A plant-hire firm needs a low, battery-powered tracked loader, driven by radio, to clear spilled ore and mud from under conveyors and out of culverts, where no driver can sit. Most hirers are new to the machine. They ram kerbs, jam stones in the tracks and bring it back caked. A yard fitter with ordinary hand tools must turn it round between hires.

It travels by trailer, lashed with shackles that have 22 mm pins. The yards' chargers serve 51.2 V batteries. The firm's attachments take oil through ISO 7241 A couplers, size 10. The operator walks close by, so a single fault in the stop circuit must not keep the machine moving, and a burst line must not drop the load. Dust, mud and dripping water are normal, and the yard washes machines with a hose.

The maker is a steel fabricator. This run cannot repay press tools or metal moulds, and two fitters do all the assembly.

| Target or limit | Value |
|---|---|
| Yearly volume | 120 |
| Payload in the bucket | 300 kg |
| Height while travelling, bucket 100 mm up | at most 850 mm |
| Width | at most 1,100 mm |
| Length, bucket flat on the ground | at most 3,300 mm |
| Ground clearance between the tracks | at least 110 mm |
| Mass, ready to work | at most 1,400 kg |
| Struck bucket volume | at least 75 L |
| Under the lip when tipped at full height | at least 450 mm, floor 35° down |
| Speed | at least 2 km/h |
| Ramp, loaded | 20° |
| Motor power, travel and work together | 8 kW |
| Mixed work on one charge | 4 h |
| Works cost | at most €20,000 |

**Design reasoning**

**What the loader has to survive**

Four cases size the machine: 300 kg in the bucket with the arm level; the bucket caught under something while the cylinders push at full pressure; full track torque; and a stone jammed in a track. The 850 mm limit includes the arm, so the body must be much lower. I set the lid at 600 mm and leave the rest to the arm and its couplers.

**Sprockets up, hull down**

A plain oval track would put the sprocket at idler height, with its axis 166 mm above the ground. The reducer is 160 mm across and would hang down to 86 mm, below the clearance limit. So the track is a triangle with the sprocket axis at 365 mm. Both drives then lie end to end inside the hull, whose belly is at 133 mm, and the sprocket carries no vehicle weight. The price is grip: the track wraps only about 69° of the sprocket, which is two or three teeth.

**The battery as counterweight**

The battery measures 370 × 620 mm. Set lengthwise it would fit between the hull walls, but its foot is 690 mm long, more than the whole 676 mm bay that the drives, tank and valves need. So it goes into a wider box behind the tracks. There its 130 kg stand 1.70 m behind the front idler's axle, worth 221 kg·m. The payload at full reach stands about 0.69 m ahead of it: 300 × 0.69 = 207 kg·m. The battery alone balances the load.

**A cranked arm that folds into the hull**

With the bucket on the ground, a straight arm would pass the nose 61 mm below its top edge. The arm is therefore cranked over it. Two 20 mm plates swing on one 35 mm pin just inside the hull walls.

The attachments need oil on board, so electric actuators would only add a second system. At 100 bar each 63 mm piston pushes 31 kN. With the arm level, the payload asks 2.95 kN × 1.36 m = 4.0 kNm, and arm and bucket about 1.5 more. The two lift cylinders give 62.3 kN × 0.253 m = 15.8 kNm there, and 12.0 at full height, where their lever is shortest. A 40 mm bore would give 4.8 kNm at full height, which leaves no margin.

Two tilt cylinders of the same bore lie inside the arm and work straight on the bucket. A levelling linkage would keep the floor level, but adds links and pins to a crowded arm and to the cost. Without it the operator must correct the bucket while the arm turns through 53° from the ground to full height. At full dump the tilt lever is down to 30 mm: 43 kN × 0.030 m = 1.3 kNm to roll back. Steel stops end the dump 20° before dead centre.

A square tube inside the bucket, under the crease, carries the mount's pull out to the sides. The 5 mm back should then see about 210 MPa at full pressure, an estimate still to be tested.

**Oil bought to a price**

Proportional valves would meter each cylinder, but the cost aim rules them out. Three on/off solenoid valves choose the direction, and the pump motor's speed sets the pace. Full flow at full pressure is 16 L/min × 100 bar = 2.7 kW, which leaves the 3 kW motor almost nothing for losses, so that is a short-time load. A counterbalance valve bolted to each barrel holds the load if a hose bursts.

**Torque to turn on the spot**

Each side has a 2.5 kW motor and a 70:1 planetary reducer: 8 Nm × 70 × 0.9 = 504 Nm. An empty turn on concrete should take about 480 Nm, to be tested. A loaded turn runs into the short-time range, which the controller cuts off at 700 Nm. A 20° ramp with 1,500 kg asks 5.0 kN plus about 1.1 kN of drag, and the tracks give 2 × 500 Nm ÷ 0.1375 m = 7.3 kN. The spring-applied brakes hold 10 Nm × 70 = 700 Nm a side.

Two keys carry the torque into the hub: 700 Nm ÷ 22.5 mm ÷ 2 ÷ (3.5 × 36 mm) = 123 MPa if they share evenly, or 165 MPa if one takes two thirds. Two taper roller bearings carry the shaft, so that they take the track's pull and not the reducer.

**When a stone jams**

The front idler sits in a sliding yoke, set by a grease cylinder through a recoil spring. In reverse, peak torque loads the idler with about 10.1 kN. The spring is fitted at 376 N/mm × 32 mm = 12 kN, so it stays still in normal work. A stone can push it 20 mm further, to 19.5 kN.

The front idlers therefore have 6305 bearings. The rollers share the 6205 for cost and spares. In a full jam the rear idler's pair sees about 8.6 kN each, slightly above the 6205's usual static rating of 7.8 kN. Driving forward at peak torque adds 700 Nm ÷ 0.1375 m = 5.1 kN to the 9.8 kN in the track's rear run, which makes 13.1 kN each. Hirers do jam stones, so the rear idlers have spherical roller bearings 22205, which are only 3 mm wider than the 6205 and have a static rating of about 40 kN. These are open bearings: they are packed with grease, and the wheel's lip seals alone keep the mud out.

**Plate, iron and bar**

At 120 a year, hull, track frames, arm and bucket are mainly laser-cut S355 plate, bent where needed and welded. No press tools are needed. Pivot holes and bush seats are reamed in line after welding, because weld shrinkage would misalign them. Cutting edge, side cutters and sprockets are 450 HB wear steel.

Wheels, hubs and bearing housings are sand-cast ductile iron, turned where they run or seat; 960 rollers a year repay a pattern. Axles are turned C45, pins 42CrMo4, bushes bronze. Covers are 3 mm DC01, powder coated. Motors, reducers, cylinders, valves, tracks and battery are bought.

**Stopping, wiring and air**

Two relays in series feed the main contactor, the brakes and the valve coils. Each is held in through its own contact in the stop button and in the radio receiver. Either one, opening, stops tracks and arm. But they share one contactor. If it welds shut, the track motors stay live, and at the controllers' limit they give 700 ÷ 70 ÷ 0.9 = 11 Nm against the brakes' 10 Nm.

Motor leads drop through a comb at the deck's edge. Fixed oil lines are steel pipe, except at the pump, which stands on rubber mounts and has hoses. The hoses for tilt and attachments loop under the arm's pivot into clamps on a cross tube. Two fans blow in through filter mats, and the air leaves through the oil cooler. The box drains but is not watertight; battery, controllers and logic case are each sealed.

**Two fitters, and one spanner for the covers**

Wheels, drives, tank, valve block and electrics deck are built on the bench, so that two people can fit them. After the bulkhead's fittings and cooler come the track frames and drives, then tracks, oil supply, arm and bucket. The battery goes in last, from above, and then the covers. The 52 bolts of the outer covers are all the same M8 × 12. The rear idler slides out backwards through open slots. A steel channel stowed behind the nose locks a lift rod for work under the raised arm.

**Check against the brief**

The model lacks the protection against hosing and a second way to cut off the track motors.

- Volume: met; no piece needs a press tool or a metal mould.
- Payload: met by cylinder force and balance as worked above; tipping to be tested. The stress in arm and pins with the bucket caught is still to be worked out.
- Height: met. Lid bolts reach 607 mm. The coupler caps' tethers reach about 685 mm with the bucket down and 752 mm with it 100 mm up.
- Width: met, 984 mm over the side cutters. The rear axle ends stand 20 mm outside the tracks, where a kerb would catch them. So a guard with a ramp at each end is welded under each of them and stands 3 mm further out. A kerb high enough to reach the axle meets the guard first. The rear idler's slots stay open above it.
- Length: met, 2,918 mm.
- Clearance: met, 133 mm under the belly and 132 mm under the tips of the tank's bolts.
- Mass: about 1,200 kg, to be weighed.
- Bucket: met, about 85 L. The section gives 94 L, less 3 L for the tube and 6 L for the sight notch.
- Tipping: met, 540 mm under the lip with the floor 41° down.
- Speed: met, 0.864 m × 42.9 rpm = 2.2 km/h.
- Ramp: met on torque; grip and tipping to be tested.
- Power: met, 2 × 2.5 + 3 = 8 kW.
- Charger: met, 51.2 V.
- Four hours: to be tested; 14.3 kWh allows 3.6 kW on average.
- Attachments: met, two size 10 couplers on the arm.
- Shackles: met, 28 mm eyes.
- Turn-round: a 13 mm spanner opens the covers and a grease gun tightens the tracks; the whole job must be tried on a caked machine.
- Stop circuit: not met if the contactor welds. A second one in series, or a torque-off input on each controller wired to the relays, must be added and then tested.
- Burst line: provided for, to be tested.
- Dust and drips: not shown. Motors, brakes, contactor, converter, receiver and some other electrics have no stated sealing; it must be specified for each.
- Washing: missed. Still to be worked out are baffles that stop a jet but pass the fans' air, and seals for the lids and the switches. Water must be kept off the grilles, the lids, the cooler's air slots in the bulkhead and the tail's switches until tested. Before release all these must be made to stand a hose, and cooling tested with that protection in place.
- Cost: not costed; parts and hours must be added up against the €20,000 before release. On/off valves, shared bearings and plate construction serve it.

design.py (build123d, millimetres) builds the pieces and their assembly, and ends with product, the parts list, where each made piece names the folder of its shop programs. Its other words: bodies: what moves as one, the first standing still; joins: how the copies of a body hold; joints: a tree, each at 0 in the pose drawn; stops: copies that meet at the end of a range; loops: pins that close a linkage; couples: gears, screws, belts and cables; cables: drawn only; order: each copy with the way it comes from, and how far; show: about six seconds of the product at work; digs: goes into the ground; carries: the load of its use; yearly: how many are made in a year; spec: the ratings, loads, sizes and flows of such a product; drives: what moves each axis; tools: tool points with their payload. Part 1 of 4:

FILE: design.py
"""Low-profile remote-controlled tracked loader: battery-electric tracks, hydraulic arm and bucket."""
import math

from build123d import *

# x runs forward from the rear idler's axle. Of each pair, copy 1 is on the right (-y), copy 2 on the left.
SIDES = (-1, 1)
CLEAR = {3: 3.4, 4: 4.5, 5: 5.5, 6: 6.6, 8: 9, 10: 11, 12: 13.5, 16: 17.5}  # clearance holes, ISO 273 medium
PITCH = {3: 0.5, 4: 0.7, 5: 0.8, 6: 1, 8: 1.25, 10: 1.5, 12: 1.75, 16: 2}
TAP_ROOM = 3  # pitches of drilled hole under a blind thread
BASE = (Align.CENTER, Align.CENTER, Align.MIN)


def polar(radius, angle, centre=(0, 0)):
    return centre[0] + radius * math.cos(math.radians(angle)), centre[1] + radius * math.sin(math.radians(angle))


def turned(point, angle, centre=(0, 0)):
    """The point of a frame that stands at centre, turned by angle."""
    return polar(point[1], angle + 90, polar(point[0], angle, centre))


def tan(angle):
    return math.tan(math.radians(angle))


def bearing_to(a, b):
    return math.degrees(math.atan2(b[1] - a[1], b[0] - a[0]))


def grid(dx, dy, centre=(0, 0)):
    return [(centre[0] + i * dx / 2, centre[1] + j * dy / 2) for i in SIDES for j in SIDES]


def ring(circle, count, first=0):
    return [polar(circle / 2, first + k * 360 / count) for k in range(count)]


# ---------------------------------------------------------------- hull and rear box
HEIGHT, BELLY_Z = 600, 133
HULL_Y, WALL, FLOOR, FRAME, PLATE, PANEL = 275, 10, 8, 8, 6, 3  # half width; thicknesses of wall, floor, tapped frames, light plates and panels
FLOOR_BEND, FRAME_BEND, PLATE_BEND, PANEL_BEND = 20, 20, 14, 3
INSIDE_Y, FLOOR_Z, RIM_Z = HULL_Y - WALL, BELLY_Z + FLOOR, HEIGHT - PANEL
BOX_Y, TAIL_X, CORNER_X, CORNER_ANGLE = 445, -778, -685, 40
WING_X, WING_ANGLE = -256, 58
SEAM_X, BULKHEAD_X, DRAIN_D = -290, 386, 11  # floor seam, bulkhead and drains
NOSE = [(1000, BELLY_Z), (1100, 233), (1100, 358)]
CHEEK = [(603, 466, 20), (521, 565, 20), (388, RIM_Z)]


def wing_x(z):
    """Where the box's leaning front face lies at height z."""
    return WING_X + (z - BELLY_Z) / tan(WING_ANGLE)


def box_corners(inset):
    """The two rear corners of the box's left side in plan, inset from the panels' outside."""
    tail_y = BOX_Y - (CORNER_X - TAIL_X) * tan(CORNER_ANGLE)
    return (CORNER_X + inset * tan(CORNER_ANGLE / 2), BOX_Y - inset), (TAIL_X + inset, tail_y - inset * tan(45 - CORNER_ANGLE / 2))


FRAME_END_X = 19
BOLT_ROWS = (155, 370, 582)
PANEL_BOLTS = [*[(-665, z) for z in BOLT_ROWS], (-331, BOLT_ROWS[2]), (-2, BOLT_ROWS[2]), (-130, 382), (-468, BOLT_ROWS[0]), (-270, BOLT_ROWS[0])]
CORNER_BOLT = 92  # along the slanted corner
TAIL_BOLTS = [(s * 325, z) for s in SIDES for z in BOLT_ROWS]
REAR_LID_BOLTS = [(x, s * y) for x, y in ((-660, 420), (-331, 420), (-5, 420), (-752, 335), (-752, 70), (20, 150)) for s in SIDES]
FRONT_LID_BOLTS = [(x, s * y) for x, y in ((54, 150), (105, 247), (240, 247), (370, 247)) for s in SIDES]
GRILLE, GRILLE_D, GRILLE_RINGS, GRILLE_SPOKES, GRILLE_PITCH, GRILLE_SLOT = (-485, 251), 172, 8, 10, 9.5, 5
FAN_SIZE, FAN_DEPTH, FAN_HOLES = 180, 40, 153
BRACKET_Y, WING_BOLT_Z = 388, (330, 387)
SHELF_BOLTS = [(42, 540), (129, 540)]
LAMP = (1050, 411)
EYE_BASE, EYE_SLOT = 70, (19, 76)  # eyes for towing, lashing and lifting
NOSE_EYES, TAIL_EYES = [(s * 200, 285) for s in SIDES], [(s * 250, z) for z in (178, 552) for s in SIDES]
TAIL_Z, RECESS, RECESS_SIZE = 520, 45, (410, 96)  # the tail's switches lie sunk in a tray
PROP_L, PROP_SIZE, PROP_HOLE, PROP_BOLTS = 255, (64, 58), 47, [(s * 80, 285) for s in SIDES]  # arm prop, stowed behind the nose

# ---------------------------------------------------------------- undercarriage
TRACK_Y, TRACK_WIDTH, TRACK_PITCH, TRACK_LINKS = 375, 180, 72, 45  # rubber track 180 x 72 x 45
CARCASS, LUG, CORD = 20, 16, 7.5  # the cords lie CORD outside the running face
HORN_H, HORN_Y, HORN_ROOM = 26, 23, 6  # guide horns, and the room over them in a roller's waist
RUN_Z = CARCASS + LUG
ROLLER_D, REAR_IDLER_D, FRONT_IDLER_D, SPROCKET_ROOT_D, SPROCKET_TIP_D = 130, 200, 265, 260, 304
ROLLERS = [(x, RUN_Z + ROLLER_D / 2) for x in (220, 420, 620, 830)]
REAR_IDLER, FRONT_IDLER, SPROCKET = (0, RUN_Z + REAR_IDLER_D / 2), (1152, RUN_Z + FRONT_IDLER_D / 2), (182, 365)
SPROCKET_TEETH, SPROCKET_T, SPROCKET_TURN, SPROCKET_BORE, SPROCKET_CIRCLE, SPROCKET_BOLTS = 12, 20, 75, 125, 165, 9
IDLER_HOLES, IDLER_HOLE_D, IDLER_HOLE_CIRCLE = 6, 54, 172
PLATE_GAP, PAD_T = 70, 20  # half the room between a track's two plates
PLATE_PEAK, PLATE_DIP, PLATE_NOSE = (517, 380), (272, 207), (1195, 241)
PLATE_OUTLINE = [(-62, 112, 10), (-10, 68, 50), (148, 68, 20), (178, 98, 20), (875, 98, 200), (PLATE_NOSE[0], 76, 80), (*PLATE_NOSE, 70),
                 (*PLATE_PEAK, 20), (*PLATE_DIP, 200), (-10, PLATE_DIP[1], 50), (-62, 160, 10)]
COVER, COVER_SIZE, COVER_BOLTS = (667, 186), (124, 106), 43
PADS, PAD_BOLTS, PAD_PIN = [(170, 175), (740, 260), (950, 190)], 40, 10  # spring pins in the first and last pad place the frame
FRAME_BOLTS = [(x + s * PAD_BOLTS, z) for x, z in PADS for s in SIDES]
AXLE_D, CAP_L, SHIM_T, SEAL_BORE, SEAL_W = 25, 16, 1, 35, 7
WHEEL_BEARING, REAR_BEARING, IDLER_BEARING = (52, 15, 33.6), (52, 18, 33.6), (62, 17, 36.6)  # 6205-2RS, 22205 and 6305-2RS: outside, width, inner ring
BEARING_PRESS, AXLE_PRESS, TAPER_PRESS, AXLE_THREAD = 0.015, 0.01, 0.04, 25
ROLLER_HALF, YOKE_GAP, YOKE_T, YOKE_H, GUIDE = 62, 54, 15, 60, 15
SLACKEN, TAKE_UP, GUIDE_PLAY = 50, 15, 1.5  # the idler goes back to fit the track, and forward as it wears
TENSION_Z, ABUTMENT_X, YOKE_X, SPRING_L, SPRING_D, SPRING_WIRE = 210, 565, 945, 185, 96, 18
# 376 N/mm: 12 kN as fitted, against the 10.1 kN that the drive's peak puts on the idler in reverse; 19.5 kN where the yoke meets the ram's shoulder
GUIDE_X, SPRING_COILS, SPRING_FREE, RECOIL = (905, 1150), 6, 217, 20
RAIL_L, RAIL_H, RAIL_T = 470, 35, 20  # under the track's upper run
KERB_GUARD, KERB_GUARD_T = (REAR_IDLER[0], 94), 20  # below the rear axle's slot, with room for a socket on the nut

# ---------------------------------------------------------------- track drive, along its axis from the machine's middle
DRIVE_TURN = 150  # the cable outlets and the brakes' release levers point up and back
LEVER_Y, LEVER_SEAT, LEVER_L = 48, 72, 96
SPIGOT_D, FLANGE_D, FLANGE_CIRCLE, REDUCER_CIRCLE, PILOT_D, MOTOR_CIRCLE, BRAKE_CIRCLE, ENCODER_CIRCLE = 165, 220, 195, 144, 110, 145, 96, 36
ENCODER_Y, BRAKE_Y, MOTOR_Y, REDUCER_Y, HOUSING_Y, FLANGE_Y, NOSE_Y = 10, 24, 60, 162, 262, 291, 350
TAPER_D, TAPER_BORE, TAPER_W, TAPER_Y = 80, 50, 20, (276, 318)  # taper roller bearing 32010
SHAFT_Y, HUB_Y, HUB_END, SHAFT_END, SPLIT_PIN_Y = 206, 355, 415, 447, 439
HUB_D, HUB_FLANGE_Y, SPLIT_PIN_D = 200, TRACK_Y + SPROCKET_T / 2 + 15, 6.3
SEAT_D, KEY_W, KEY_H, KEY_L, KEY_DEPTH, KEY_Y = 45, 14, 9, 50, 5.5, (235, 384)  # two keys DIN 6885 A in each seat: 165 MPa at 700 Nm
KEY_FLOOR = SEAT_D / 2 - KEY_DEPTH
KEYWAY_SPAN = 2 * (KEY_FLOOR + KEY_H + 0.3)

# ---------------------------------------------------------------- arm and bucket
PIVOT, ARM_TIP, LIFT_BASE = (478, 518), (934, 440), (580, 274)  # the arm's own points count from PIVOT
ARM_Y, ARM_T, LUG_T, EYE_W, EYE_R = 230, 20, 15, 40, 32
ARM_OUTLINE = [(0, 0, 45), (589, -84, -400), (649, 320, -100), (*ARM_TIP, 42), (582, 514, 60), (416, 329, 150)]
MAIN_TUBE, REAR_TUBE, TUBE_D, TUBE_WALL = (372, 387), (222, 212), 76, 10
LIFT_EYE, TILT_BASE = (447, 353), (462, 472)
PIVOT_D, PIN_D, PIN_PLAY, BOSS_D, BOSS_L, BUSH_L, SEAT_L = 35, 30, 0.06, 60, 20, 40, 42
PIVOT_BOSS_D, PIVOT_TUBE_BORE, PIVOT_BUSH_D, TIP_BUSH_D, BUSH_EDGE, PRESS = 70, 38, 42, 38, 0.8, 0.08
THRUST_D, THRUST_T, TIP_BUSH_L = 50, 2, 18  # the bushes' flanges take the side loads
PIVOT_HALF = INSIDE_Y - BOSS_L - 1
FORK = EYE_W / 2 + 1 + LUG_T / 2  # from an eye's middle to the middle of each lug
TIP_Y = PIVOT_HALF - EYE_W / 2
CYLINDER_Y = TIP_Y - 2 * FORK  # a lift and a tilt cylinder lie inside each arm plate
KEEPER_T, KEEPER_REACH, GREASE_D = 6, 36, 4
BASE_KEEPER, LIFT_KEEPER, TILT_KEEPER, EAR_KEEPER, BUCKET_KEEPER = 180, 60, 225, -15, 70
COUPLER, COUPLER_ANGLE, COUPLER_Y = (322, 476), 34, 175
GUIDE_ANGLE, GUIDE_T, GUIDE_Y = -40, 12, 38  # hose guide
CLAMP_SIZE, CLAMP_PITCH, CLAMP_AXIS = (30, 53, 30), 29, 13.5  # twin clamp DIN 3015-3
BARREL_D, CYLINDER_BORE, ROD_D = 75, 63, 35
LIFT_CYLINDER, TILT_CYLINDER = (400, 487, 231, (42, 378)), (345, 390, 186, (50, 280))  # barrel, closed length, stroke, height and place of the gland's port
PORT_D, ELBOW_RISE, ELBOW_LEG = 18, 30, 75  # ports M18 x 1.5
PORT_PITCH, FITTING_L = 38, 45  # a spanner passes between two hose nuts
HOLDER_SEAT, HOLDER_SIZE, HOLDER_BOLTS = (42, 85), (76, 56, 40), grid(60, 42)  # a holding valve on each barrel's base port
LIFT_RANGE, TILT_RANGE = (-47, 8), (-69, 55)  # the strokes end there; the dump ends on a stop too, 20 degrees before the linkage lies straight
BUCKET_PIN = turned(ARM_TIP, 0, PIVOT)
BUCKET_TURN, BACK_ANGLE, BACK_GAP, BUCKET_Y, SHELL_T, SHELL_BEND, CUTTER_T = 20, 63.5, 129, 478, 5, 10, 8
MOUNT_TURN = BUCKET_TURN + BACK_ANGLE - 90  # ears, cheeks and sill are drawn square to the bucket's back
BACK_LOW, CREASE = turned((BACK_GAP, -53), BACK_ANGLE - 90), turned((BACK_GAP, 184), BACK_ANGLE - 90)
BACK_TOP, HEEL, EDGE_X = polar(111, BACK_ANGLE - 5, CREASE), (158, -165), 520
SIGHT_NOTCH = [(-300, 0), (-275, -40, 10), (275, -40, 10), (300, 0)]  # in the spill guard: across, and from its edge
EDGE_W, EDGE_T, EDGE_BEVEL, EDGE_LAND = 110, 12, 25, 4
SILL_Y, TILT_EAR = -34, (-3, 108)
BACK_BEAM, BACK_BEAM_Y = 60, 60  # the square tube that ties the ears together
TOP_BEAM_Y = 150  # the same tube inside the bucket, in front of the cheeks' tips
STOP_BLOCK, STOP_T, STOP_FOOT, STOP_ANGLE, HEEL_REACH = 32, 25, (40, 15), 165, 65  # dump stops inside the arm's tips, about the bucket pin
LIFT_PIN, TILT_FOOT, TILT_PIN = turned(LIFT_EYE, 0, PIVOT), turned(TILT_BASE, 0, PIVOT), turned(TILT_EAR, MOUNT_TURN, BUCKET_PIN)
LIFT_ANGLE, TILT_ANGLE = bearing_to(LIFT_BASE, LIFT_PIN), bearing_to(TILT_FOOT, TILT_PIN)
BEAM, BEAM_WALL, VENT_D, VENT_AT = 80, 6, 6, 80
SADDLE_W, SADDLE_DEPTH, SADDLE_PLAY = 112, 55, 1  # the base lugs straddle the cross beam

# ---------------------------------------------------------------- what the covers hide
BATTERY_X, BATTERY_SIZE = -545, (370, 620, 320)
BATTERY_BOLTS, BATTERY_CLAMP = grid(280, 656), (-25, 150)
PUMP, PUMP_Y, MOUNT_H = (-245, 255), 50, 20  # the motor's axis and front face
PUMP_FEET = grid(190, 170, (PUMP[0], -75))
TANK_X, TANK_L, TANK_Y, TANK_Z, TANK_T = -30, 180, 212, 400, 3
TANK_FEET = grid(96, 480, (TANK_X, 0))
HATCH, HATCH_SIZE, HATCH_RIM, GASKET_T, GASKET_GAP = (-47, 0), (130, 260), 18, 2, 1.6  # the tank's clean-out cover
HATCH_BOLTS = [(x, s * y) for x, y in ((-56, 80), (56, 80), (-28, 121), (28, 121)) for s in SIDES] + [(-56, 0), (56, 0)]
FILTER, OIL_SENSOR, FILLER = [(HATCH[0], y) for y in (-48, 24, 62)]
STRAINER, DRAIN, DRAIN_HOLE_D = (-44, 178), (TANK_X, 0), 64
COOLER_Z, COOLER_T, COOLER_PORT, COOLER_BOLTS, COOLER_SLOTS = 245, 45, (115, 65), grid(200, 80), 8
SHELF_X, SHELF_Y, SHELF_Z, SHELF_T, SHELF_BEND = (50, 300), 245, 466, 8, 10
BRACKET_X, BRACKET_L = 180, 310
SHELF_FEET = grid(200, 444, (BRACKET_X, 0))
MANIFOLD, MANIFOLD_SIZE, PORT_Z = (165, 1.5 * PORT_PITCH), (70, 266, 50), 24
STATIONS = [(2 * k - 2.5) * PORT_PITCH for k in range(3)]  # tilt, attachment, lift
MANIFOLD_BOLTS = [(0, STATIONS[k] + PORT_PITCH) for k in (0, 2)]
VALVE_BOLTS = [(-20.25, -15.5), (20.25, -16.25), (20.25, 16.25), (-20.25, 15.5)]  # ISO 4401 size 03
UNION_Z, UNION_L, UNION_STEM, TEE_RISE, TEE_LEG = 464, 55, 34, 28, 65
UNIONS, TEES = [((k - 1.5) * PORT_PITCH, UNION_Z) for k in range(4)], [(0, UNION_Z - k * PORT_PITCH) for k in (1, 2)]  # to the arm; to the lift cylinders
LAMP_HOLE, LAMP_RUN, CABLE_CLAMPS = (-240, 300), 11, (538, 900)  # the lamp's cable, from the hull wall
RECEIVER, RECEIVER_BOLTS = (180, -146), [(-97, 0), (97, 0)]
DECK_X, DECK_Y, DECK_Z, DECK_T = (-350, -95), 402, 478, 8
BRACKET_W, DROP_X, COMB_Y, COMB_T = 60, -96, 156, 8  # the motors' leads drop through a comb at the deck's front edge
COMB_BOLTS = [(-111.5, s * y) for y in (65, 148) for s in SIDES]
POWER_D, PHASE_D, SIGNAL_D, HOSE_D, TUBE_LINE_D, FEED_D, RETURN_D, SUCTION_D = 13, 9, 6, 13, 12, 17, 15, 28
ENCODER_LANE, SENSOR_LANE = 93, 20
DECK_BOLTS = [(x, s * BRACKET_Y) for x in (-335, -110) for s in SIDES]
CONTROLLERS, CONTROLLER_BOLTS = [(-220, y) for y in (-160, 160, 0)], grid(182, 130)  # right, left, pump
POST_Z, BUS_X, BUS_T, PHASE_X, PHASE_Y, PLUG_X = 70, (-60, -25), 4, 60, (-40, 0, 40), 15
FUSE, CONTACTOR, CONVERTER = (-305, 305), (-235, 315), (-150, 305)
EAR_BOLTS = [(0, -48), (0, 48)]
CASE, CASE_SIZE, CASE_BOLTS, CASE_SCREWS = (-232, -315), (186, 126, 42), [(-101, 46), (101, -46)], grid(174, 114)
BOARD_SIZE, BOARD_T, BOARD_Z, BOARD_HOLES = (174, 100), 1.6, 10, grid(150, 90)
SHROUD, SHROUD_Z, HEADER_IN, PLUG_END = (43.4, 22), 13, 9.5, 52  # TE AMPSEAL, 23 ways: one header in each end of the board
STOP_Y, ANTENNA_Y, SOCKET_Y, ISOLATOR_Y, INLET_D, INLET_HOLES = -160, -80, 40, 150, 56, 56
TRANSMITTER = (-384, -335)


# ================================================================ outlines
def outline(corners):
    """A face through corners (x, y) or (x, y, radius)."""
    with BuildSketch() as face:
        Polygon(*[c[:2] for c in corners], align=None)
        for x, y, radius in (c for c in corners if len(c) > 2):
            fillet(face.vertices().sort_by_distance((x, y, 0))[0], radius)
    return face.sketch


def headings(circles):
    """The direction of each straight of a band that runs anticlockwise round circles (x, y, radius)."""
    return [bearing_to(a, b) + math.degrees(math.asin((a[2] - b[2]) / math.dist(a[:2], b[:2]))) for a, b in zip(circles, circles[1:] + circles[:1])]


def wrapped(circles):
    """A face wrapped round circles (x, y, radius); a negative radius is a hollow."""
    ways = headings(circles)
    with BuildSketch() as face:
        with BuildLine():
            for k, (x, y, r) in enumerate(circles):
                sweep = (ways[k] - ways[k - 1]) % 360 - 360 * (r < 0)
                ThreePointArc(*[polar(r, ways[k - 1] + sweep * f - 90, (x, y)) for f in (0, 0.5, 1)])
                ahead = circles[(k + 1) % len(circles)]
                Line(polar(r, ways[k] - 90, (x, y)), polar(ahead[2], ways[k] - 90, ahead))
        make_face()
    return face.sketch


def folded(line, t, r):
    """The section of a sheet t thick that lies to the left of the line, bent with the inside radius r."""
    ways = [bearing_to(a, b) for a, b in zip(line, line[1:])]
    near, far = [line[0]], [polar(t, ways[0] + 90, line[0])]
    for corner, before, after in zip(line[1:], ways, ways[1:]):
        bend = (after - before + 180) % 360 - 180
        near.append((*corner, r + t * (bend > 0)))
        far.append((*polar(t / math.cos(math.radians(bend / 2)), before + bend / 2 + 90, corner), r + t * (bend < 0)))
    return outline([*near, line[-1], polar(t, ways[-1] + 90, line[-1]), *far[::-1]])


def half(profile):
    """The half section (radius, z) of a round piece."""
    return Plane.XZ * outline(profile)


def both_ends(profile):
    """A half section that is alike at both ends, from its upper half."""
    return [*profile, *[(r, -z, *rest) for r, z, *rest in profile[::-1]]]


def tube(bore, d, z0, z1, edge):
    """The half section of a sleeve with broken edges."""
    a, b = bore / 2, d / 2
    return [(a, z0 + edge), (a + edge, z0), (b - edge, z0), (b, z0 + edge), (b, z1 - edge), (b - edge, z1), (a + edge, z1), (a, z1 - edge)]


def blind_thread(d, top, depth, drilled=None):
    """The half section of a tapped hole in an end face, down to the drill's point."""
    core, floor = round(d - PITCH[d] + 0.001, 1) / 2, top - (drilled or depth + TAP_ROOM * PITCH[d])
    return [(d / 2, top), (d / 2, top - depth), (core, top - depth), (core, floor), (0, floor - core * tan(20))]


def holes(places, d):
    with BuildSketch() as face:
        with Locations(*places):
            Circle(d / 2)
    return face.sketch


def mirrored_y(corners):
    """A plan that is alike on both sides, from its left half."""
    return [*corners, *[(x, -y, *rest) for x, y, *rest in corners[::-1]]]


def along(at, axis, x_dir=None):
    return Plane(at, x_dir=x_dir, z_dir=axis).location


def upright(y, at=(0, 0), turn=0):
    """The place of a piece that is drawn in side view, with its middle at y."""
    return Location((at[0], y, at[1])) * Rot(90, 0, 0) * Rot(0, 0, turn)


def outward(s, y, at, turn=0):
    """The place of a piece whose axis points out of side s."""
    x, z = polar(1, turn)
    return along((at[0], s * y, at[1]), (0, s, 0), (x, 0, z))


def corner_bolt(s, z, inset=0):
    """The place of a bolt on the box's slanted rear corner."""
    x, y = turned((-CORNER_BOLT, -inset), CORNER_ANGLE, (CORNER_X, BOX_Y))
    nx, ny = polar(1, CORNER_ANGLE + 90)
    return along((x, s * y, z), (nx, s * ny, 0))


def wing_bolt(z, inset=0):
    """In side view, the place of a bolt on the leaning face."""
    return polar(inset, WING_ANGLE + 90, (wing_x(z), z))


WING_NORMAL = polar(1, WING_ANGLE - 90)


# ================================================================ hull
PIN_HOLE = PAD_PIN + 0.5


def make_hull_side():
    with BuildPart() as p:
        with BuildSketch():
            under_rim = RIM_Z - FRAME
            add(outline([(SEAM_X, BELLY_Z), *[(*c, FLOOR_BEND + FLOOR) for c in NOSE[:2]], (*NOSE[2], 10), *CHEEK,
                         (FRAME_END_X, RIM_Z), (FRAME_END_X, under_rim), (wing_x(under_rim) + SEAM_X - WING_X, under_rim)]))
            add(holes([SPROCKET], SPIGOT_D + 0.4), mode=Mode.SUBTRACT)
            add(holes([turned(h, DRIVE_TURN, SPROCKET) for h in ring(FLANGE_CIRCLE, 6)], 10), mode=Mode.SUBTRACT)
            add(holes([PIVOT], PIVOT_D), mode=Mode.SUBTRACT)
            add(holes(SHELF_BOLTS, CLEAR[8]), mode=Mode.SUBTRACT)
            add(holes(FRAME_BOLTS, CLEAR[16]), mode=Mode.SUBTRACT)
            add(holes(PADS[:1], PIN_HOLE), mode=Mode.SUBTRACT)
            with Locations(PADS[-1]):
                SlotOverall(PIN_HOLE + 6, PIN_HOLE, mode=Mode.SUBTRACT)
        extrude(amount=WALL / 2, both=True)
    return p.part


def make_belly():
    with BuildPart() as p:
        extrude(Plane.XZ * folded([(SEAM_X, BELLY_Z), *NOSE], FLOOR, FLOOR_BEND), INSIDE_Y, both=True)
        with BuildSketch():
            add(holes(TANK_FEET, 8))
            add(holes(PUMP_FEET[2:], 8))
            add(holes([(x, s * 220) for x in (470, 900) for s in SIDES], 20))  # drains of the open bay
            add(holes([(BULKHEAD_X - 30, s * 220) for s in SIDES], DRAIN_D))  # drains of the drive bay
            add(holes([DRAIN], DRAIN_HOLE_D))  # under the tank's drain plug
        extrude(amount=FLOOR_Z, mode=Mode.SUBTRACT)
        extrude(Plane.YZ.offset(NOSE[2][0]) * holes(PROP_BOLTS, CLEAR[8]), -FLOOR, mode=Mode.SUBTRACT)
    return p.part


def make_box_floor():
    """The floor of the rear box, with the two leaning wings behind the tracks."""
    side, tail = box_corners(PANEL + FRAME)
    top = RIM_Z - FLOOR * polar(1, WING_ANGLE)[0]
    with BuildPart() as p:
        extrude(Plane.XZ * folded([(TAIL_X, BELLY_Z), (WING_X, BELLY_Z), (wing_x(top), top)], FLOOR, FLOOR_BEND), BOX_Y, both=True)
        plan = mirrored_y([(SEAM_X, HULL_Y), (100, HULL_Y), (100, side[1]), side, (*tail, FRAME_BEND + 1)])
        extrude(outline(plan), HEIGHT, dir=(0, 0, 1), mode=Mode.INTERSECT)
        with BuildSketch():
            add(holes([turned(h, 0, (BATTERY_X, 0)) for h in BATTERY_BOLTS], 8))
            add(holes([(GRILLE[0], s * 370) for s in SIDES], DRAIN_D))  # for what comes in by the grilles
            add(holes(PUMP_FEET[:2], 8))
        extrude(amount=FLOOR_Z, mode=Mode.SUBTRACT)
        with Locations(*[along((wing_x(z), s * BRACKET_Y, z), (WING_NORMAL[0], 0, WING_NORMAL[1])) for s in SIDES for z in WING_BOLT_Z]):
            Hole(CLEAR[10] / 2, FLOOR + 1)
    return p.part


def make_side_frame():
    rear = box_corners(PANEL + FRAME)[0][0]
    with BuildPart() as p:
        with BuildSketch():
            add(outline([(rear, BELLY_Z), (WING_X, BELLY_Z), (wing_x(RIM_Z), RIM_Z), (rear, RIM_Z)]))
            add(outline([(-635, 385, 25), (wing_x(385) - 75, 385, 25), (wing_x(552) - 75, 552, 25), (-635, 552, 25)]), mode=Mode.SUBTRACT)
            add(holes([GRILLE], GRILLE_D - 2), mode=Mode.SUBTRACT)
            add(holes(grid(FAN_HOLES, FAN_HOLES, GRILLE), 5), mode=Mode.SUBTRACT)
            add(holes(PANEL_BOLTS, 8), mode=Mode.SUBTRACT)
        extrude(amount=FRAME / 2, both=True)
    return p.part


def make_tail_frame():
    side, tail = box_corners(PANEL)
    end = polar(-FRAME * tan(CORNER_ANGLE / 2), CORNER_ANGLE, side)
    with BuildPart() as p:
        extrude(Plane.XY.offset(BELLY_Z) * folded(mirrored_y([end, tail]), FRAME, FRAME_BEND), RIM_Z - BELLY_Z, dir=(0, 0, 1))
        with BuildSketch(Plane.YZ.offset(tail[0])):
            with Locations((0, TAIL_Z)):
                RectangleRounded(RECESS_SIZE[0] + 20, RECESS_SIZE[1] + 14, 6)
            add(holes(TAIL_BOLTS, 8))
        extrude(amount=FRAME, mode=Mode.SUBTRACT)
        with Locations(*[corner_bolt(s, z, PANEL) for s in SIDES for z in BOLT_ROWS]):
            Hole(4, FRAME + 1)
    return p.part


def make_top_frame():
    side, tail = box_corners(PANEL + FRAME)
    inner_side, inner_tail = box_corners(PANEL + FRAME + 28)
    with BuildPart() as p:
        with BuildSketch():
            add(outline(mirrored_y([(BULKHEAD_X + FRAME, INSIDE_Y), (FRAME_END_X, INSIDE_Y), (FRAME_END_X, side[1]), side, (*tail, FRAME_BEND + 1)])))
            add(outline(mirrored_y([(8, 240, 10), (-48, 240, 10), (-48, inner_side[1], 10), (*inner_side, 10), (*inner_tail, 10)])), mode=Mode.SUBTRACT)
            add(outline(mirrored_y([(355, 232, 15), (68, 232, 15)])), mode=Mode.SUBTRACT)
            for s in SIDES:
                with Locations((TANK_X, s * TANK_FEET[-1][1])):
                    SlotCenterToCenter(2 * (TANK_FEET[-1][0] - TANK_X), 22, mode=Mode.SUBTRACT)  # for the driver of the tank's bolts
            add(holes(REAR_LID_BOLTS + FRONT_LID_BOLTS, 8), mode=Mode.SUBTRACT)
        extrude(amount=FRAME)
    return p.part


def make_bulkhead():
    with BuildPart() as p:
        with BuildSketch():
            add(outline([(-INSIDE_Y, FLOOR_Z), (INSIDE_Y, FLOOR_Z), (INSIDE_Y, RIM_Z - FRAME), (-INSIDE_Y, RIM_Z - FRAME)]))
            add(holes(UNIONS + TEES, PORT_D + 0.5), mode=Mode.SUBTRACT)
            add(holes([LAMP_HOLE], 16), mode=Mode.SUBTRACT)
            with Locations((0, COOLER_Z)):
                with GridLocations(20, 0, COOLER_SLOTS, 1):
                    SlotOverall(160, 10, rotation=90, mode=Mode.SUBTRACT)  # the cooling air's way out
            add(holes([(y, COOLER_Z + z) for y, z in COOLER_BOLTS], 6), mode=Mode.SUBTRACT)
        extrude(amount=FRAME)
    return p.part


def make_tow_eye():
    with BuildPart() as p:
        with BuildSketch():
            add(wrapped([(2, 2 - EYE_BASE / 2, 2), (32, 0, 30), (2, EYE_BASE / 2 - 2, 2)]))
            add(holes([(32, 0)], 28), mode=Mode.SUBTRACT)
        extrude(amount=LUG_T / 2, both=True)
    return p.part


def make_arm_prop():
    """For work under the raised arm it lies over a lift rod, between barrel and lugs, and its two bolts close it behind the rod."""
    wide, deep = PROP_SIZE
    with BuildPart() as p:
        extrude(folded([(0, deep), (0, 0), (wide, 0), (wide, deep)], PLATE, PLATE_BEND), PROP_L / 2, both=True)
        places = [(PROP_HOLE, y) for y, _ in PROP_BOLTS]
        extrude(Plane.YZ * holes(places, 8), PLATE, mode=Mode.SUBTRACT)
        extrude(Plane.YZ.offset(wide) * holes(places, CLEAR[8]), -PLATE, mode=Mode.SUBTRACT)
    return p.part


def make_grommet(bore, hole, plate):
    return round_piece(both_ends([(hole / 2, plate / 2), (hole / 2 + 1.5, plate / 2), (hole / 2 + 1.5, plate / 2 + 4, 3), (bore / 2, plate / 2 + 4)]))


def make_cable_clamp():
    with BuildPart() as p:
        Box(20, 24, LAMP_RUN + 9, align=BASE)
        with Locations(along((0, 0, LAMP_RUN), (1, 0, 0))):
            Cylinder(3, 20, mode=Mode.SUBTRACT)
    return p.part


def square_tube(size, half_length):
    """With a vent for welding."""
    with BuildPart() as p:
        with BuildSketch():
            RectangleRounded(size, size, 2 * BEAM_WALL)
            RectangleRounded(size - 2 * BEAM_WALL, size - 2 * BEAM_WALL, BEAM_WALL, mode=Mode.SUBTRACT)
        extrude(amount=half_length, both=True)
        with Locations(along((0, size / 2, 0), (0, 1, 0))):
            Hole(VENT_D / 2, BEAM_WALL + 1)
    return p.part


def make_cross_beam():
    return square_tube(BEAM, INSIDE_Y)


def lug(circles, pins, cut=None):
    """A plate that carries pins (place, way of the keeper), with a tapped hole for each keeper."""
    with BuildPart() as p:
        with BuildSketch():
            add(wrapped(circles))
            add(holes([pin for pin, _ in pins], PIN_D), mode=Mode.SUBTRACT)
            add(holes([polar(KEEPER_REACH, keeper, pin) for pin, keeper in pins], 8), mode=Mode.SUBTRACT)
            if cut:
                add(cut, mode=Mode.SUBTRACT)
        extrude(amount=LUG_T / 2, both=True)
    return p.part


def make_base_lug():
    """It straddles the cross beam. On each face a 4 mm fillet weld runs over the beam's top and down both its walls."""
    top = FLOOR_Z + BEAM - LIFT_BASE[1]
    low, side, wall, corner = top - SADDLE_DEPTH, SADDLE_W / 2, (BEAM + SADDLE_PLAY) / 2, 2 * BEAM_WALL - 1
    seat = outline([(-wall, low - 10), (wall, low - 10), (wall, top, corner), (-wall, top, corner)])
    return lug([(4 - side, low + 4, 4), (side - 4, low + 4, 4), (side - 12, top - 5, 12), (0, 0, 34), (*polar(KEEPER_REACH, BASE_KEEPER), 16)], [((0, 0), BASE_KEEPER)], seat)


PIVOT_BOSS = tube(PIVOT_D, PIVOT_BOSS_D, 0, BOSS_L, 1)


def make_pivot_boss():
    with BuildPart() as p:
        revolve(half(PIVOT_BOSS))
        with Locations(along((0, 0, BOSS_L / 2), (1, 0, 0))):
            Cylinder(CLEAR[8] / 2, 80, mode=Mode.SUBTRACT)
    return p.part


def make_lamp_tab():
    """Stands on the sloping top edge of the right hull wall."""
    def edge(x):
        return x - LAMP[0], NOSE[2][1] + (NOSE[2][0] - x) * tan(180 - bearing_to(NOSE[2], CHEEK[0])) - LAMP[1]
    with BuildPart() as p:
        with BuildSketch():
            add(outline([edge(LAMP[0] - 18), edge(LAMP[0] + 18), (18, 18, 8), (-18, 18, 8)]))
            add(holes([(0, 0)], CLEAR[8]), mode=Mode.SUBTRACT)
            add(holes([(0, -20)], 12), mode=Mode.SUBTRACT)
        extrude(amount=WALL / 2, both=True)
    return p.part


# ================================================================ panels
def grille():
    with BuildSketch() as face:
        for k in range(GRILLE_RINGS):
            Circle(GRILLE_D / 2 - k * GRILLE_PITCH)
            Circle(GRILLE_D / 2 - k * GRILLE_PITCH - GRILLE_SLOT, mode=Mode.SUBTRACT)
        with PolarLocations(0, GRILLE_SPOKES // 2, angular_range=180):
            Rectangle(GRILLE_D + 2, 4, mode=Mode.SUBTRACT)
    return face.sketch


def make_left_panel():
    side, tail = box_corners(0)
    with BuildPart() as p:
        extrude(Plane.XY.offset(BELLY_Z) * folded([(100, BOX_Y), side, polar(3, CORNER_ANGLE, tail)], PANEL, PANEL_BEND), RIM_Z - BELLY_Z, dir=(0, 0, 1))
        with BuildSketch(Plane.XZ.offset(-BOX_Y)):
            add(outline([(WING_X, BELLY_Z), (110, BELLY_Z), (110, RIM_Z), (wing_x(RIM_Z), RIM_Z)]))
            add(holes(PANEL_BOLTS, CLEAR[8]))
            add(Pos(*GRILLE) * grille())
        extrude(amount=PANEL, mode=Mode.SUBTRACT)
        with Locations(*[corner_bolt(1, z) for z in BOLT_ROWS]):
            Hole(CLEAR[8] / 2, PANEL + 1)
    return p.part


def make_right_panel():
    with BuildPart() as p:
        add(make_left_panel())
        mirror(about=Plane.XZ, mode=Mode.REPLACE)
    return p.part


def make_rear_panel():
    with BuildPart() as p:
        with BuildSketch():
            add(outline([(-352, BELLY_Z, 3), (352, BELLY_Z, 3), (352, RIM_Z, 3), (-352, RIM_Z, 3)]))
            add(holes(TAIL_BOLTS, CLEAR[8]), mode=Mode.SUBTRACT)
            with Locations((0, TAIL_Z)):
                RectangleRounded(*RECESS_SIZE, 2, mode=Mode.SUBTRACT)
            with Locations(*TAIL_EYES):
                RectangleRounded(*EYE_SLOT, 2, mode=Mode.SUBTRACT)
        extrude(amount=PANEL)
    return p.part


def make_switch_tray():
    wide, high = RECESS_SIZE
    with BuildPart() as p:
        extrude(Plane.XZ * folded([(PANEL, high / 2), (RECESS, high / 2), (RECESS, -high / 2), (PANEL, -high / 2)], PANEL, PANEL_BEND), wide / 2, both=True)
        with BuildSketch(Plane.YZ.offset(RECESS)):
            add(holes([(STOP_Y, 0), (ANTENNA_Y, 0)], 22.4))
            for y in (SOCKET_Y, ISOLATOR_Y):
                add(holes([(y, 0)], INLET_D + 1))
                add(holes(grid(INLET_HOLES, INLET_HOLES, (y, 0)), CLEAR[5]))
        extrude(amount=PANEL, mode=Mode.SUBTRACT)
    return p.part


def make_tray_end():
    high = RECESS_SIZE[1] / 2 + PANEL
    with BuildPart() as p:
        extrude(outline([(PANEL, -high), (RECESS + PANEL, -high, PANEL + PANEL_BEND), (RECESS + PANEL, high, PANEL + PANEL_BEND), (PANEL, high)]), PANEL / 2, both=True)
    return p.part


def make_rear_lid():
    side, tail = box_corners(0)
    with BuildPart() as p:
        with BuildSketch():
            add(outline(mirrored_y([(wing_x(RIM_Z), BOX_Y, 2), (*side, 6), (*tail, 6)])))
            add(holes(REAR_LID_BOLTS, CLEAR[8]), mode=Mode.SUBTRACT)
        extrude(amount=PANEL)
    return p.part


def make_front_lid():
    lip = BULKHEAD_X + FRAME + PANEL + PANEL_BEND + 1
    with BuildPart() as p:
        extrude(Plane.XZ * folded([(lip, -22), (lip, PANEL), (wing_x(RIM_Z) + 2, PANEL)], PANEL, PANEL_BEND), INSIDE_Y - 2, both=True)
        extrude(holes(FRONT_LID_BOLTS, CLEAR[8]), PANEL, mode=Mode.SUBTRACT)
    return p.part


# ================================================================ track frames
def track_plate(slot):
    with BuildSketch() as face:
        add(outline(PLATE_OUTLINE))
        with Locations(*ROLLERS):
            Circle(28)
            Circle(CLEAR[16] / 2, mode=Mode.SUBTRACT)
        with Locations((REAR_IDLER[0] - 50, REAR_IDLER[1])):
            SlotCenterToCenter(100, slot, mode=Mode.SUBTRACT)
    return face.sketch


def make_outer_plate():
    with BuildPart() as p:
        with BuildSketch():
            add(track_plate(AXLE_D + 0.4))
            with Locations(COVER):
                SlotOverall(96, 60, rotation=90, mode=Mode.SUBTRACT)  # reaches the tensioner's grease valve
                with GridLocations(2 * COVER_BOLTS, 0, 2, 1):
                    Circle(4, mode=Mode.SUBTRACT)
        extrude(amount=WALL / 2, both=True)
    return p.part


def make_inner_plate():
    with BuildPart() as p:
        extrude(track_plate(CLEAR[16]), WALL / 2, both=True)
    return p.part


ROOF_SLOPE = bearing_to(PLATE_PEAK, PLATE_NOSE)
ROOF_PEAK = (PLATE_PEAK[0], PLATE_PEAK[1] - 6)


def make_frame_roof():
    with BuildPart() as p:
        line = [polar(495, ROOF_SLOPE, ROOF_PEAK), ROOF_PEAK, polar(200, bearing_to(PLATE_PEAK, PLATE_DIP), ROOF_PEAK)]
        extrude(folded(line, PLATE, PLATE_BEND), PLATE_GAP, both=True)
    return p.part


def make_slide_rail():
    with BuildPart() as p:
        extrude(outline([(0, 0), (RAIL_L, 0), (RAIL_L, RAIL_H - 15), (RAIL_L - 40, RAIL_H, 60), (20, RAIL_H, 30), (0, RAIL_H - 10)]), RAIL_T / 2, both=True)
    return p.part


def make_abutment():
    with BuildPart() as p:
        with BuildSketch():
            add(outline([(-PLATE_GAP, -38), (PLATE_GAP, -38), (PLATE_GAP, 130), (-PLATE_GAP, 130)]))
            Circle(CLEAR[16] / 2, mode=Mode.SUBTRACT)
        extrude(amount=LUG_T)
    return p.part


def make_mount_pad():
    with BuildPart() as p:
        with BuildSketch():
            RectangleRounded(130, 48, 10)
            with GridLocations(2 * PAD_BOLTS, 0, 2, 1):
                Circle(8, mode=Mode.SUBTRACT)
            Circle(PAD_PIN / 2, mode=Mode.SUBTRACT)
        extrude(amount=PAD_T / 2, both=True)
    return p.part


def make_pad_pin():
    return round_piece([(3, 0), (PAD_PIN / 2 - 0.6, 0), (PAD_PIN / 2, 2), (PAD_PIN / 2, 22), (PAD_PIN / 2 - 0.6, 24), (3, 24)])


def make_guide_bar():
    with BuildPart() as p:
        Box(GUIDE_X[1] - GUIDE_X[0], GUIDE, GUIDE)
    return p.part


def make_kerb_guard():
    """It stands further out than the rear axle's end above it, and its ramps lead a kerb past."""
    high = STUD_END + 3 - PLATE_GAP - WALL
    with BuildPart() as p:
        extrude(outline([(-56, 0), (56, 0), (56, 6), (24, high), (-24, high), (-56, 6)]), KERB_GUARD_T / 2, both=True)
    return p.part


def make_round_cover():
    with BuildPart() as p:
        with BuildSketch():
            SlotOverall(*COVER_SIZE, rotation=90)
            with GridLocations(2 * COVER_BOLTS, 0, 2, 1):
                Circle(CLEAR[8] / 2, mode=Mode.SUBTRACT)
        extrude(amount=PANEL)
    return p.part


SINK_D = 26.9  # head of ISO 10642 M12


def make_yoke_arm():
    with BuildPart() as p:
        with BuildSketch():
            Circle(YOKE_H / 2)
            Rectangle(FRONT_IDLER[0] - YOKE_X, YOKE_H, align=(Align.MAX, Align.CENTER))
        extrude(amount=YOKE_T)
        with Locations((0, 0, YOKE_T)):
            CounterSinkHole(CLEAR[12] / 2, SINK_D / 2, counter_sink_angle=90)
    return p.part


def make_yoke_plate():
    low = FRONT_IDLER[1] - YOKE_H / 2 - TENSION_Z
    with BuildPart() as p:
        with BuildSketch():
            add(outline([(-YOKE_GAP, low), (YOKE_GAP, low), (YOKE_GAP, SPRING_D / 2 + 4, 20), (-YOKE_GAP, SPRING_D / 2 + 4, 20)]))
            Circle(12.5, mode=Mode.SUBTRACT)
        extrude(amount=YOKE_T)
    return p.part


def make_recoil_spring():
    with BuildPart() as p:
        Cylinder(SPRING_D / 2, SPRING_L, align=BASE)
        Hole(SPRING_D / 2 - SPRING_WIRE)
    return p.part


RAM_FLANGE = 12
RAM_SEAT = YOKE_X - SPRING_L - ABUTMENT_X  # where the spring bears, from the abutment
RAM_TIP = RAM_SEAT + SPRING_L + YOKE_T + 34


def make_adjuster_barrel():  # grease cylinder
    mouth = RAM_SEAT - RAM_FLANGE - SLACKEN
    with BuildPart() as p:
        revolve(half([(8, 0), (30, 0), (30, mouth), (16.05, mouth), (16.05, mouth - 20), (20, mouth - 20), (20, 28), (0, 28), (0, 23), (8, 23)]))
        with Locations((28, 0, 30)):
            Box(12, 18, COVER[0] - ABUTMENT_X - 30, align=(Align.MIN, Align.CENTER, Align.MIN))  # grease way from the valve to the piston's back
        with Locations(along((28, 0, COVER[0] - ABUTMENT_X), (1, 0, 0))):
            Cylinder(9, 16, align=BASE)
            Cylinder(3.5, 24, align=BASE)
    return p.part


def make_adjuster_ram():
    piston = RAM_SEAT - RAM_FLANGE - SLACKEN - 20 - TAKE_UP
    back, shoulder, pilot = RAM_SEAT - RAM_FLANGE, RAM_SEAT + SPRING_L - RECOIL, SPRING_D / 2 - SPRING_WIRE - 1
    with BuildPart() as p:
        revolve(half([(0, piston - 20), (19.95, piston - 20), (19.95, piston), (16, piston), (16, back), (SPRING_D / 2, back), (SPRING_D / 2, RAM_SEAT),
                      (pilot, RAM_SEAT), (pilot, RAM_SEAT + 20), (18, RAM_SEAT + 20), (18, shoulder), (12, shoulder), (12, RAM_TIP), (0, RAM_TIP)]))
    return p.part


# ================================================================ wheels
def cap_seat(gap):
    """Where the dust cap meets the bearing, for an axle between faces at +-gap."""
    return gap - SHIM_T - CAP_L


def wheel_bore(gap, bearing=WHEEL_BEARING):
    """The upper half of a wheel's bore, which holds bearing and seal."""
    seat, end = cap_seat(gap) - bearing[1], gap - 8
    r = (bearing[0] - BEARING_PRESS) / 2
    return [(r + 1, end), (r, end - 1), (r, seat), (bearing[0] / 2 - 4, seat)]


TREAD_IN = 34  # the treads run outside the track's guide horns
ROLLER = both_ends([(ROLLER_D / 2 - HORN_H - HORN_ROOM, TREAD_IN, 6), (ROLLER_D / 2, TREAD_IN), (ROLLER_D / 2, ROLLER_HALF - 2), (ROLLER_D / 2 - 2, ROLLER_HALF), *wheel_bore(PLATE_GAP)])
REAR_WHEEL = both_ends([(56, TREAD_IN, 8), (REAR_IDLER_D / 2, TREAD_IN), (REAR_IDLER_D / 2, ROLLER_HALF + 4), (REAR_IDLER_D / 2 - 2, ROLLER_HALF + 6),
                        (88, ROLLER_HALF + 6), (82, ROLLER_HALF), *wheel_bore(PLATE_GAP, REAR_BEARING)])
IDLER_RIM, IDLER_WEB, IDLER_HUB, IDLER_STEP = 12, 7, 42, 22
IDLER_WEB_FACE = [(123, IDLER_RIM, 3), (119, IDLER_WEB, 4), (IDLER_HUB + 3, IDLER_WEB, 6)]
FRONT_WHEEL = both_ends([(FRONT_IDLER_D / 2, IDLER_RIM), *IDLER_WEB_FACE, (IDLER_HUB + 2.5, IDLER_STEP), (IDLER_HUB, IDLER_STEP), (IDLER_HUB, YOKE_GAP - 9),
                         (IDLER_HUB - 1, YOKE_GAP - 8), *wheel_bore(YOKE_GAP, IDLER_BEARING)])


def make_roller():
    with BuildPart() as p:
        revolve(half(ROLLER))
    return p.part


def make_rear_idler():
    with BuildPart() as p:
        revolve(half(REAR_WHEEL))
    return p.part


def idler_windows():
    """The cast holes in the front idler's web, with draft from the parting."""
    r, high = IDLER_HOLE_D / 2, IDLER_WEB + 1
    with BuildPart() as p:
        revolve(half([(0, -high), (r + 0.5, -high), (r, 0), (r + 0.5, high), (0, high)]))
    return [Pos(*at) * p.part for at in ring(IDLER_HOLE_CIRCLE, IDLER_HOLES)]


def make_front_idler():
    with BuildPart() as p:
        revolve(half(FRONT_WHEEL))
        add(idler_windows(), mode=Mode.SUBTRACT)
    return p.part


def axle_end(gap, thread, bearing=WHEEL_BEARING):
    """The upper half of an axle: collar, bearing seat and tapped end."""
    seat, end, r = cap_seat(gap) - bearing[1], gap - SHIM_T - 0.2, (AXLE_D + AXLE_PRESS) / 2
    return [(15.5, seat), (r, seat), (r, end - 1), (r - 1, end), *blind_thread(thread, end, AXLE_THREAD)]


ROLLER_AXLE, IDLER_AXLE = both_ends(axle_end(PLATE_GAP, 16)), both_ends(axle_end(YOKE_GAP, 12, IDLER_BEARING))
STUD_FROM, STUD_END = PLATE_GAP + WALL - 1, PLATE_GAP + WALL + 30
REAR_END = axle_end(PLATE_GAP, 16, REAR_BEARING)
REAR_AXLE = [*REAR_END[:2], ((AXLE_D + AXLE_PRESS) / 2, STUD_FROM - 1), (12, STUD_FROM), (12, STUD_END - 2), (10, STUD_END), (0, STUD_END),
             *both_ends(REAR_END)[len(REAR_END):]]
CAP_D, CAP_FLANGE = 56, 10  # the seal runs on the cap's sleeve, and the flange shields it from stones
DUST_CAP = [(12.6, 0), (16, 0), (SEAL_BORE / 2, 2), (SEAL_BORE / 2, CAP_FLANGE), (CAP_D / 2, CAP_FLANGE), (CAP_D / 2, CAP_L - 0.5), (CAP_D / 2 - 0.5, CAP_L), (12.6, CAP_L)]


def round_piece(profile):
    with BuildPart() as p:
        revolve(half(profile))
    return p.part


def make_roller_axle():
    return round_piece(ROLLER_AXLE)


def make_idler_axle():
    return round_piece(IDLER_AXLE)


def make_rear_axle():
    return round_piece(REAR_AXLE)


def make_dust_cap():
    return round_piece(DUST_CAP)


def make_axle_shim():
    """Pushed in beside the wheel set once that stands in its fork."""
    with BuildPart() as p:
        with BuildSketch():
            Circle(CAP_D / 2 - 1)
            with Locations((CAP_D / 2, 0)):
                SlotCenterToCenter(CAP_D, AXLE_D + 0.4, mode=Mode.SUBTRACT)
        extrude(amount=SHIM_T)
    return p.part


def make_rear_shim():
    """Closed, as the plate beside it is slotted."""
    return make_washer(CLEAR[16], CAP_D - 2, SHIM_T)


def make_wheel_seal(bearing):
    """As moulded: its lips are stretched over the dust cap's sleeve, and its rubber jacket is squeezed in the wheel's bore."""
    lip, r = SEAL_BORE / 2 - 0.9, bearing[0] / 2 + 0.15
    return round_piece([(lip + 3, 0), (r - 0.7, 0), (r, 0.7), (r, SEAL_W), (lip, SEAL_W), (lip, 2)])


def make_bearing_inner(bearing):
    return round_piece(tube(AXLE_D, bearing[2], 0, bearing[1], 0.5))


def make_bearing_outer(bearing):
    return round_piece(tube(bearing[2] + 0.2, bearing[0], 0, bearing[1], 0.5))

def track_circles(offset):
    return [(*REAR_IDLER, REAR_IDLER_D / 2 + offset), (*FRONT_IDLER, FRONT_IDLER_D / 2 + offset), (*SPROCKET, SPROCKET_ROOT_D / 2 + offset)]


def track_places(shift):
    """One place a link on the cord line, x along the track and y inward; shift 0 is a sprocket window, 0.5 a steel core."""
    circles = track_circles(CORD)
    ways, spans = headings(circles), []
    for k, circle in enumerate(circles):
        ahead = circles[(k + 1) % 3]
        start, end = polar(circle[2], ways[k] - 90, circle), polar(ahead[2], ways[k] - 90, ahead)
        spans += [(math.radians((ways[k] - ways[k - 1]) % 360) * circle[2], circle, ways[k - 1]), (math.dist(start, end), start, ways[k])]
    loop = sum(span[0] for span in spans)
    tooth = sum(span[0] for span in spans[:4]) + math.radians((SPROCKET_TURN + 360 / SPROCKET_TEETH + 90 - ways[1]) % 360) * circles[2][2]
    places = []
    for link in range(TRACK_LINKS):
        run = (tooth + (link + shift) * loop / TRACK_LINKS) % loop
        for length, at, way in spans:
            if run <= length:
                break
            run -= length
        if len(at) == 3:
            way += math.degrees(run / at[2])
            places.append(Location(polar(at[2], way - 90, at), way))
        else:
            places.append(Location(polar(run, way, at), way))
    return places


def wedge(base, top, y0, y1, z=0):
    """A lug or horn from a rectangle at y0 to a smaller one at y1."""
    with BuildPart() as p:
        for size, y in ((base, y0), (top, y1)):
            with BuildSketch(Plane((0, y, z), x_dir=(1, 0, 0), z_dir=(0, 1, 0))):
                Rectangle(*size)
        loft(ruled=True)
    return p.part


def make_track():
    tread = CORD - CARCASS
    lugs = [wedge((44, TRACK_WIDTH / 2 - 10), (24, TRACK_WIDTH / 2 - 26), tread + 4, tread - LUG - 1, s * (TRACK_WIDTH / 4 + 3)) for s in SIDES]
    core = wedge((30, 40), (20, 40), tread + 3, tread - 6)
    horns = [wedge((26, 16), (12, 9), CORD - 2, CORD + HORN_H, s * HORN_Y) for s in SIDES]
    with BuildPart() as p:
        with BuildSketch():
            add(wrapped(track_circles(CARCASS)))
            add(wrapped(track_circles(0)), mode=Mode.SUBTRACT)
        extrude(amount=TRACK_WIDTH / 2, both=True)
        add([place * shape for place in track_places(0.5) for shape in (*lugs, core, *horns)])
        with Locations(*track_places(0)):
            Box(42, 44, 26, mode=Mode.SUBTRACT)
        extrude(wrapped(track_circles(RUN_Z)), TRACK_WIDTH, both=True, mode=Mode.INTERSECT)
    return p.part


# ================================================================ track drive
def make_sprocket():
    root, tip = SPROCKET_ROOT_D / 2, SPROCKET_TIP_D / 2
    with BuildPart() as p:
        with BuildSketch() as face:
            Circle(root)
            with PolarLocations(0, SPROCKET_TEETH):
                add(outline([(root - 8, -19), (tip, -6, 4), (tip, 6, 4), (root - 8, 19)]))
            fillet([v for v in face.vertices() if abs(math.hypot(v.X, v.Y) - root) < 0.01], 8)
            Circle(SPROCKET_BORE / 2 + 0.1, mode=Mode.SUBTRACT)
            add(holes(ring(SPROCKET_CIRCLE, SPROCKET_BOLTS), 12), mode=Mode.SUBTRACT)
        extrude(amount=SPROCKET_T / 2, both=True)
    return p.part


HUB_SEAT, HUB_BORE, HUB_BOSS_R = TRACK_Y + SPROCKET_T / 2, SEAT_D, 57
HUB = [(HUB_BORE / 2, HUB_Y + 1), (HUB_BORE / 2 + 1, HUB_Y), (SPROCKET_BORE / 2 - 1.05, HUB_Y), (SPROCKET_BORE / 2 - 0.05, HUB_Y + 1), (SPROCKET_BORE / 2 - 0.05, HUB_SEAT),
       (HUB_D / 2, HUB_SEAT), (HUB_D / 2, HUB_FLANGE_Y - 2), (HUB_D / 2 - 2, HUB_FLANGE_Y), (HUB_BOSS_R, HUB_FLANGE_Y), (HUB_BOSS_R, HUB_END - 3), (HUB_BOSS_R - 3, HUB_END),
       (HUB_BORE / 2 + 1, HUB_END), (HUB_BORE / 2, HUB_END - 1)]


def make_hub():
    with BuildPart() as p:
        revolve(half(HUB))
        with BuildSketch(Plane.XY.offset(HUB_Y)):
            add(holes(ring(SPROCKET_CIRCLE, SPROCKET_BOLTS), CLEAR[12]))
            Rectangle(KEYWAY_SPAN, KEY_W)
        extrude(amount=HUB_END - HUB_Y, mode=Mode.SUBTRACT)
    return p.part


CONE_SEAT, CUP_SEAT = (TAPER_BORE + TAPER_PRESS) / 2, (TAPER_D - TAPER_PRESS) / 2
COLLAR_Y, SEAL_Y, LOCK_NUT_H = TAPER_Y[1] + TAPER_W, NOSE_Y - 9, 11
SHAFT = [(0, SHAFT_Y), (SEAT_D / 2 - 1, SHAFT_Y), (SEAT_D / 2 - 0.01, SHAFT_Y + 1), (SEAT_D / 2 - 0.01, HOUSING_Y + 1), (24, HOUSING_Y + 1), (25, HOUSING_Y + 2), (25, TAPER_Y[0] + 2),
         (CONE_SEAT, TAPER_Y[0] + 3), (CONE_SEAT, COLLAR_Y), (30, COLLAR_Y),
         (30, HUB_Y - 2), (29, HUB_Y), (HUB_BORE / 2 - 0.01, HUB_Y), (HUB_BORE / 2 - 0.01, HUB_END - 3), (HUB_BORE / 2 - 1, HUB_END - 2), (15, HUB_END - 2),
         (15, SHAFT_END - 1.5), (13.5, SHAFT_END), (0, SHAFT_END)]


def key_places(at):
    return [along((s * KEY_FLOOR, 0, at), (s, 0, 0), (0, 0, 1)) for s in (1, -1)]


def make_drive_shaft():
    with BuildPart() as p:
        revolve(half(SHAFT))
        with BuildSketch(*[Plane(place) for at in KEY_Y for place in key_places(at)]):
            SlotOverall(KEY_L, KEY_W)
        extrude(amount=KEY_DEPTH + 1, mode=Mode.SUBTRACT)
        with Locations(along((0, 0, SPLIT_PIN_Y), (0, 1, 0))):
            Cylinder(SPLIT_PIN_D / 2, 40, mode=Mode.SUBTRACT)
    return p.part


def make_key():
    with BuildPart() as p:
        with BuildSketch():
            SlotOverall(KEY_L, KEY_W)
        extrude(amount=KEY_H)
    return p.part


NOSE_R = 55
HOUSING = [(PILOT_D / 2, HOUSING_Y), (SPIGOT_D / 2 - 1, HOUSING_Y), (SPIGOT_D / 2, HOUSING_Y + 1), (SPIGOT_D / 2, HULL_Y), (FLANGE_D / 2, HULL_Y), (FLANGE_D / 2, FLANGE_Y - 1),
           (FLANGE_D / 2 - 1, FLANGE_Y), (NOSE_R + 3, FLANGE_Y), (NOSE_R, FLANGE_Y + 3), (NOSE_R, NOSE_Y - 2), (NOSE_R - 2, NOSE_Y), (CUP_SEAT + 1, NOSE_Y), (CUP_SEAT, NOSE_Y - 1),
           (CUP_SEAT, TAPER_Y[1]), (36, TAPER_Y[1]), (36, TAPER_Y[0] + TAPER_W), (CUP_SEAT, TAPER_Y[0] + TAPER_W), (CUP_SEAT, HOUSING_Y + 5),
           (CUP_SEAT + 1, HOUSING_Y + 4), (PILOT_D / 2, HOUSING_Y + 4)]


def make_bearing_housing():
    with BuildPart() as p:
        revolve(half(HOUSING))
        with BuildSketch(Plane.XY.offset(HOUSING_Y)):
            add(holes(ring(FLANGE_CIRCLE, 6), CLEAR[10]))
            add(holes(ring(REDUCER_CIRCLE, 6, 30), CLEAR[8]))
        extrude(amount=FLANGE_Y - HOUSING_Y, mode=Mode.SUBTRACT)
    return p.part


def make_taper_cone():
    return round_piece([(TAPER_BORE / 2, 0.5), (32, 0.5), (36.9, TAPER_W - 4), (31, TAPER_W - 4), (31, TAPER_W), (TAPER_BORE / 2 + 1, TAPER_W), (TAPER_BORE / 2, TAPER_W - 1)])


def make_taper_cup():
    return round_piece([(31.9, 0), (TAPER_D / 2 - 1, 0), (TAPER_D / 2, 1), (TAPER_D / 2, TAPER_W - 4.5), (36.8, TAPER_W - 4.5)])


def make_shaft_seal():
    return round_piece([(30, 0), (33, 0), (34, 5), (37, 5), (37, 0), (TAPER_D / 2, 0), (TAPER_D / 2, 8), (30.6, 8), (30, 2)])


def make_lock_nut():
    with BuildPart() as p:
        revolve(half([(25, 0), (35, 0), (35, LOCK_NUT_H - 3), (30.5, LOCK_NUT_H), (25, LOCK_NUT_H)]))
        with PolarLocations(35, 4):
            Box(5, 6, 3 * LOCK_NUT_H, mode=Mode.SUBTRACT)
    return p.part


def make_castle_nut():
    with BuildPart() as p:
        with BuildSketch():
            RegularPolygon(23, 6, major_radius=False)
        extrude(amount=16)
        Cylinder(21, 25, align=BASE)
        Hole(15)
        with Locations((0, 0, 16)), PolarLocations(0, 3, 90, 180):
            Box(50, 7, 10, align=BASE, mode=Mode.SUBTRACT)
    return p.part


def make_split_pin():
    with BuildPart() as p:
        Cylinder(2.95, 46)
        with Locations(along((0, 0, -26.1), (1, 0, 0))):
            Cylinder(6.5, 5.9)
            Cylinder(2.5, 5.9, mode=Mode.SUBTRACT)
        with Locations((0, 0, 21.1)):
            Box(5.9, 30, 3, align=BASE)  # the legs, bent over
    return p.part


CARRIER_Y = SHAFT_Y - 5
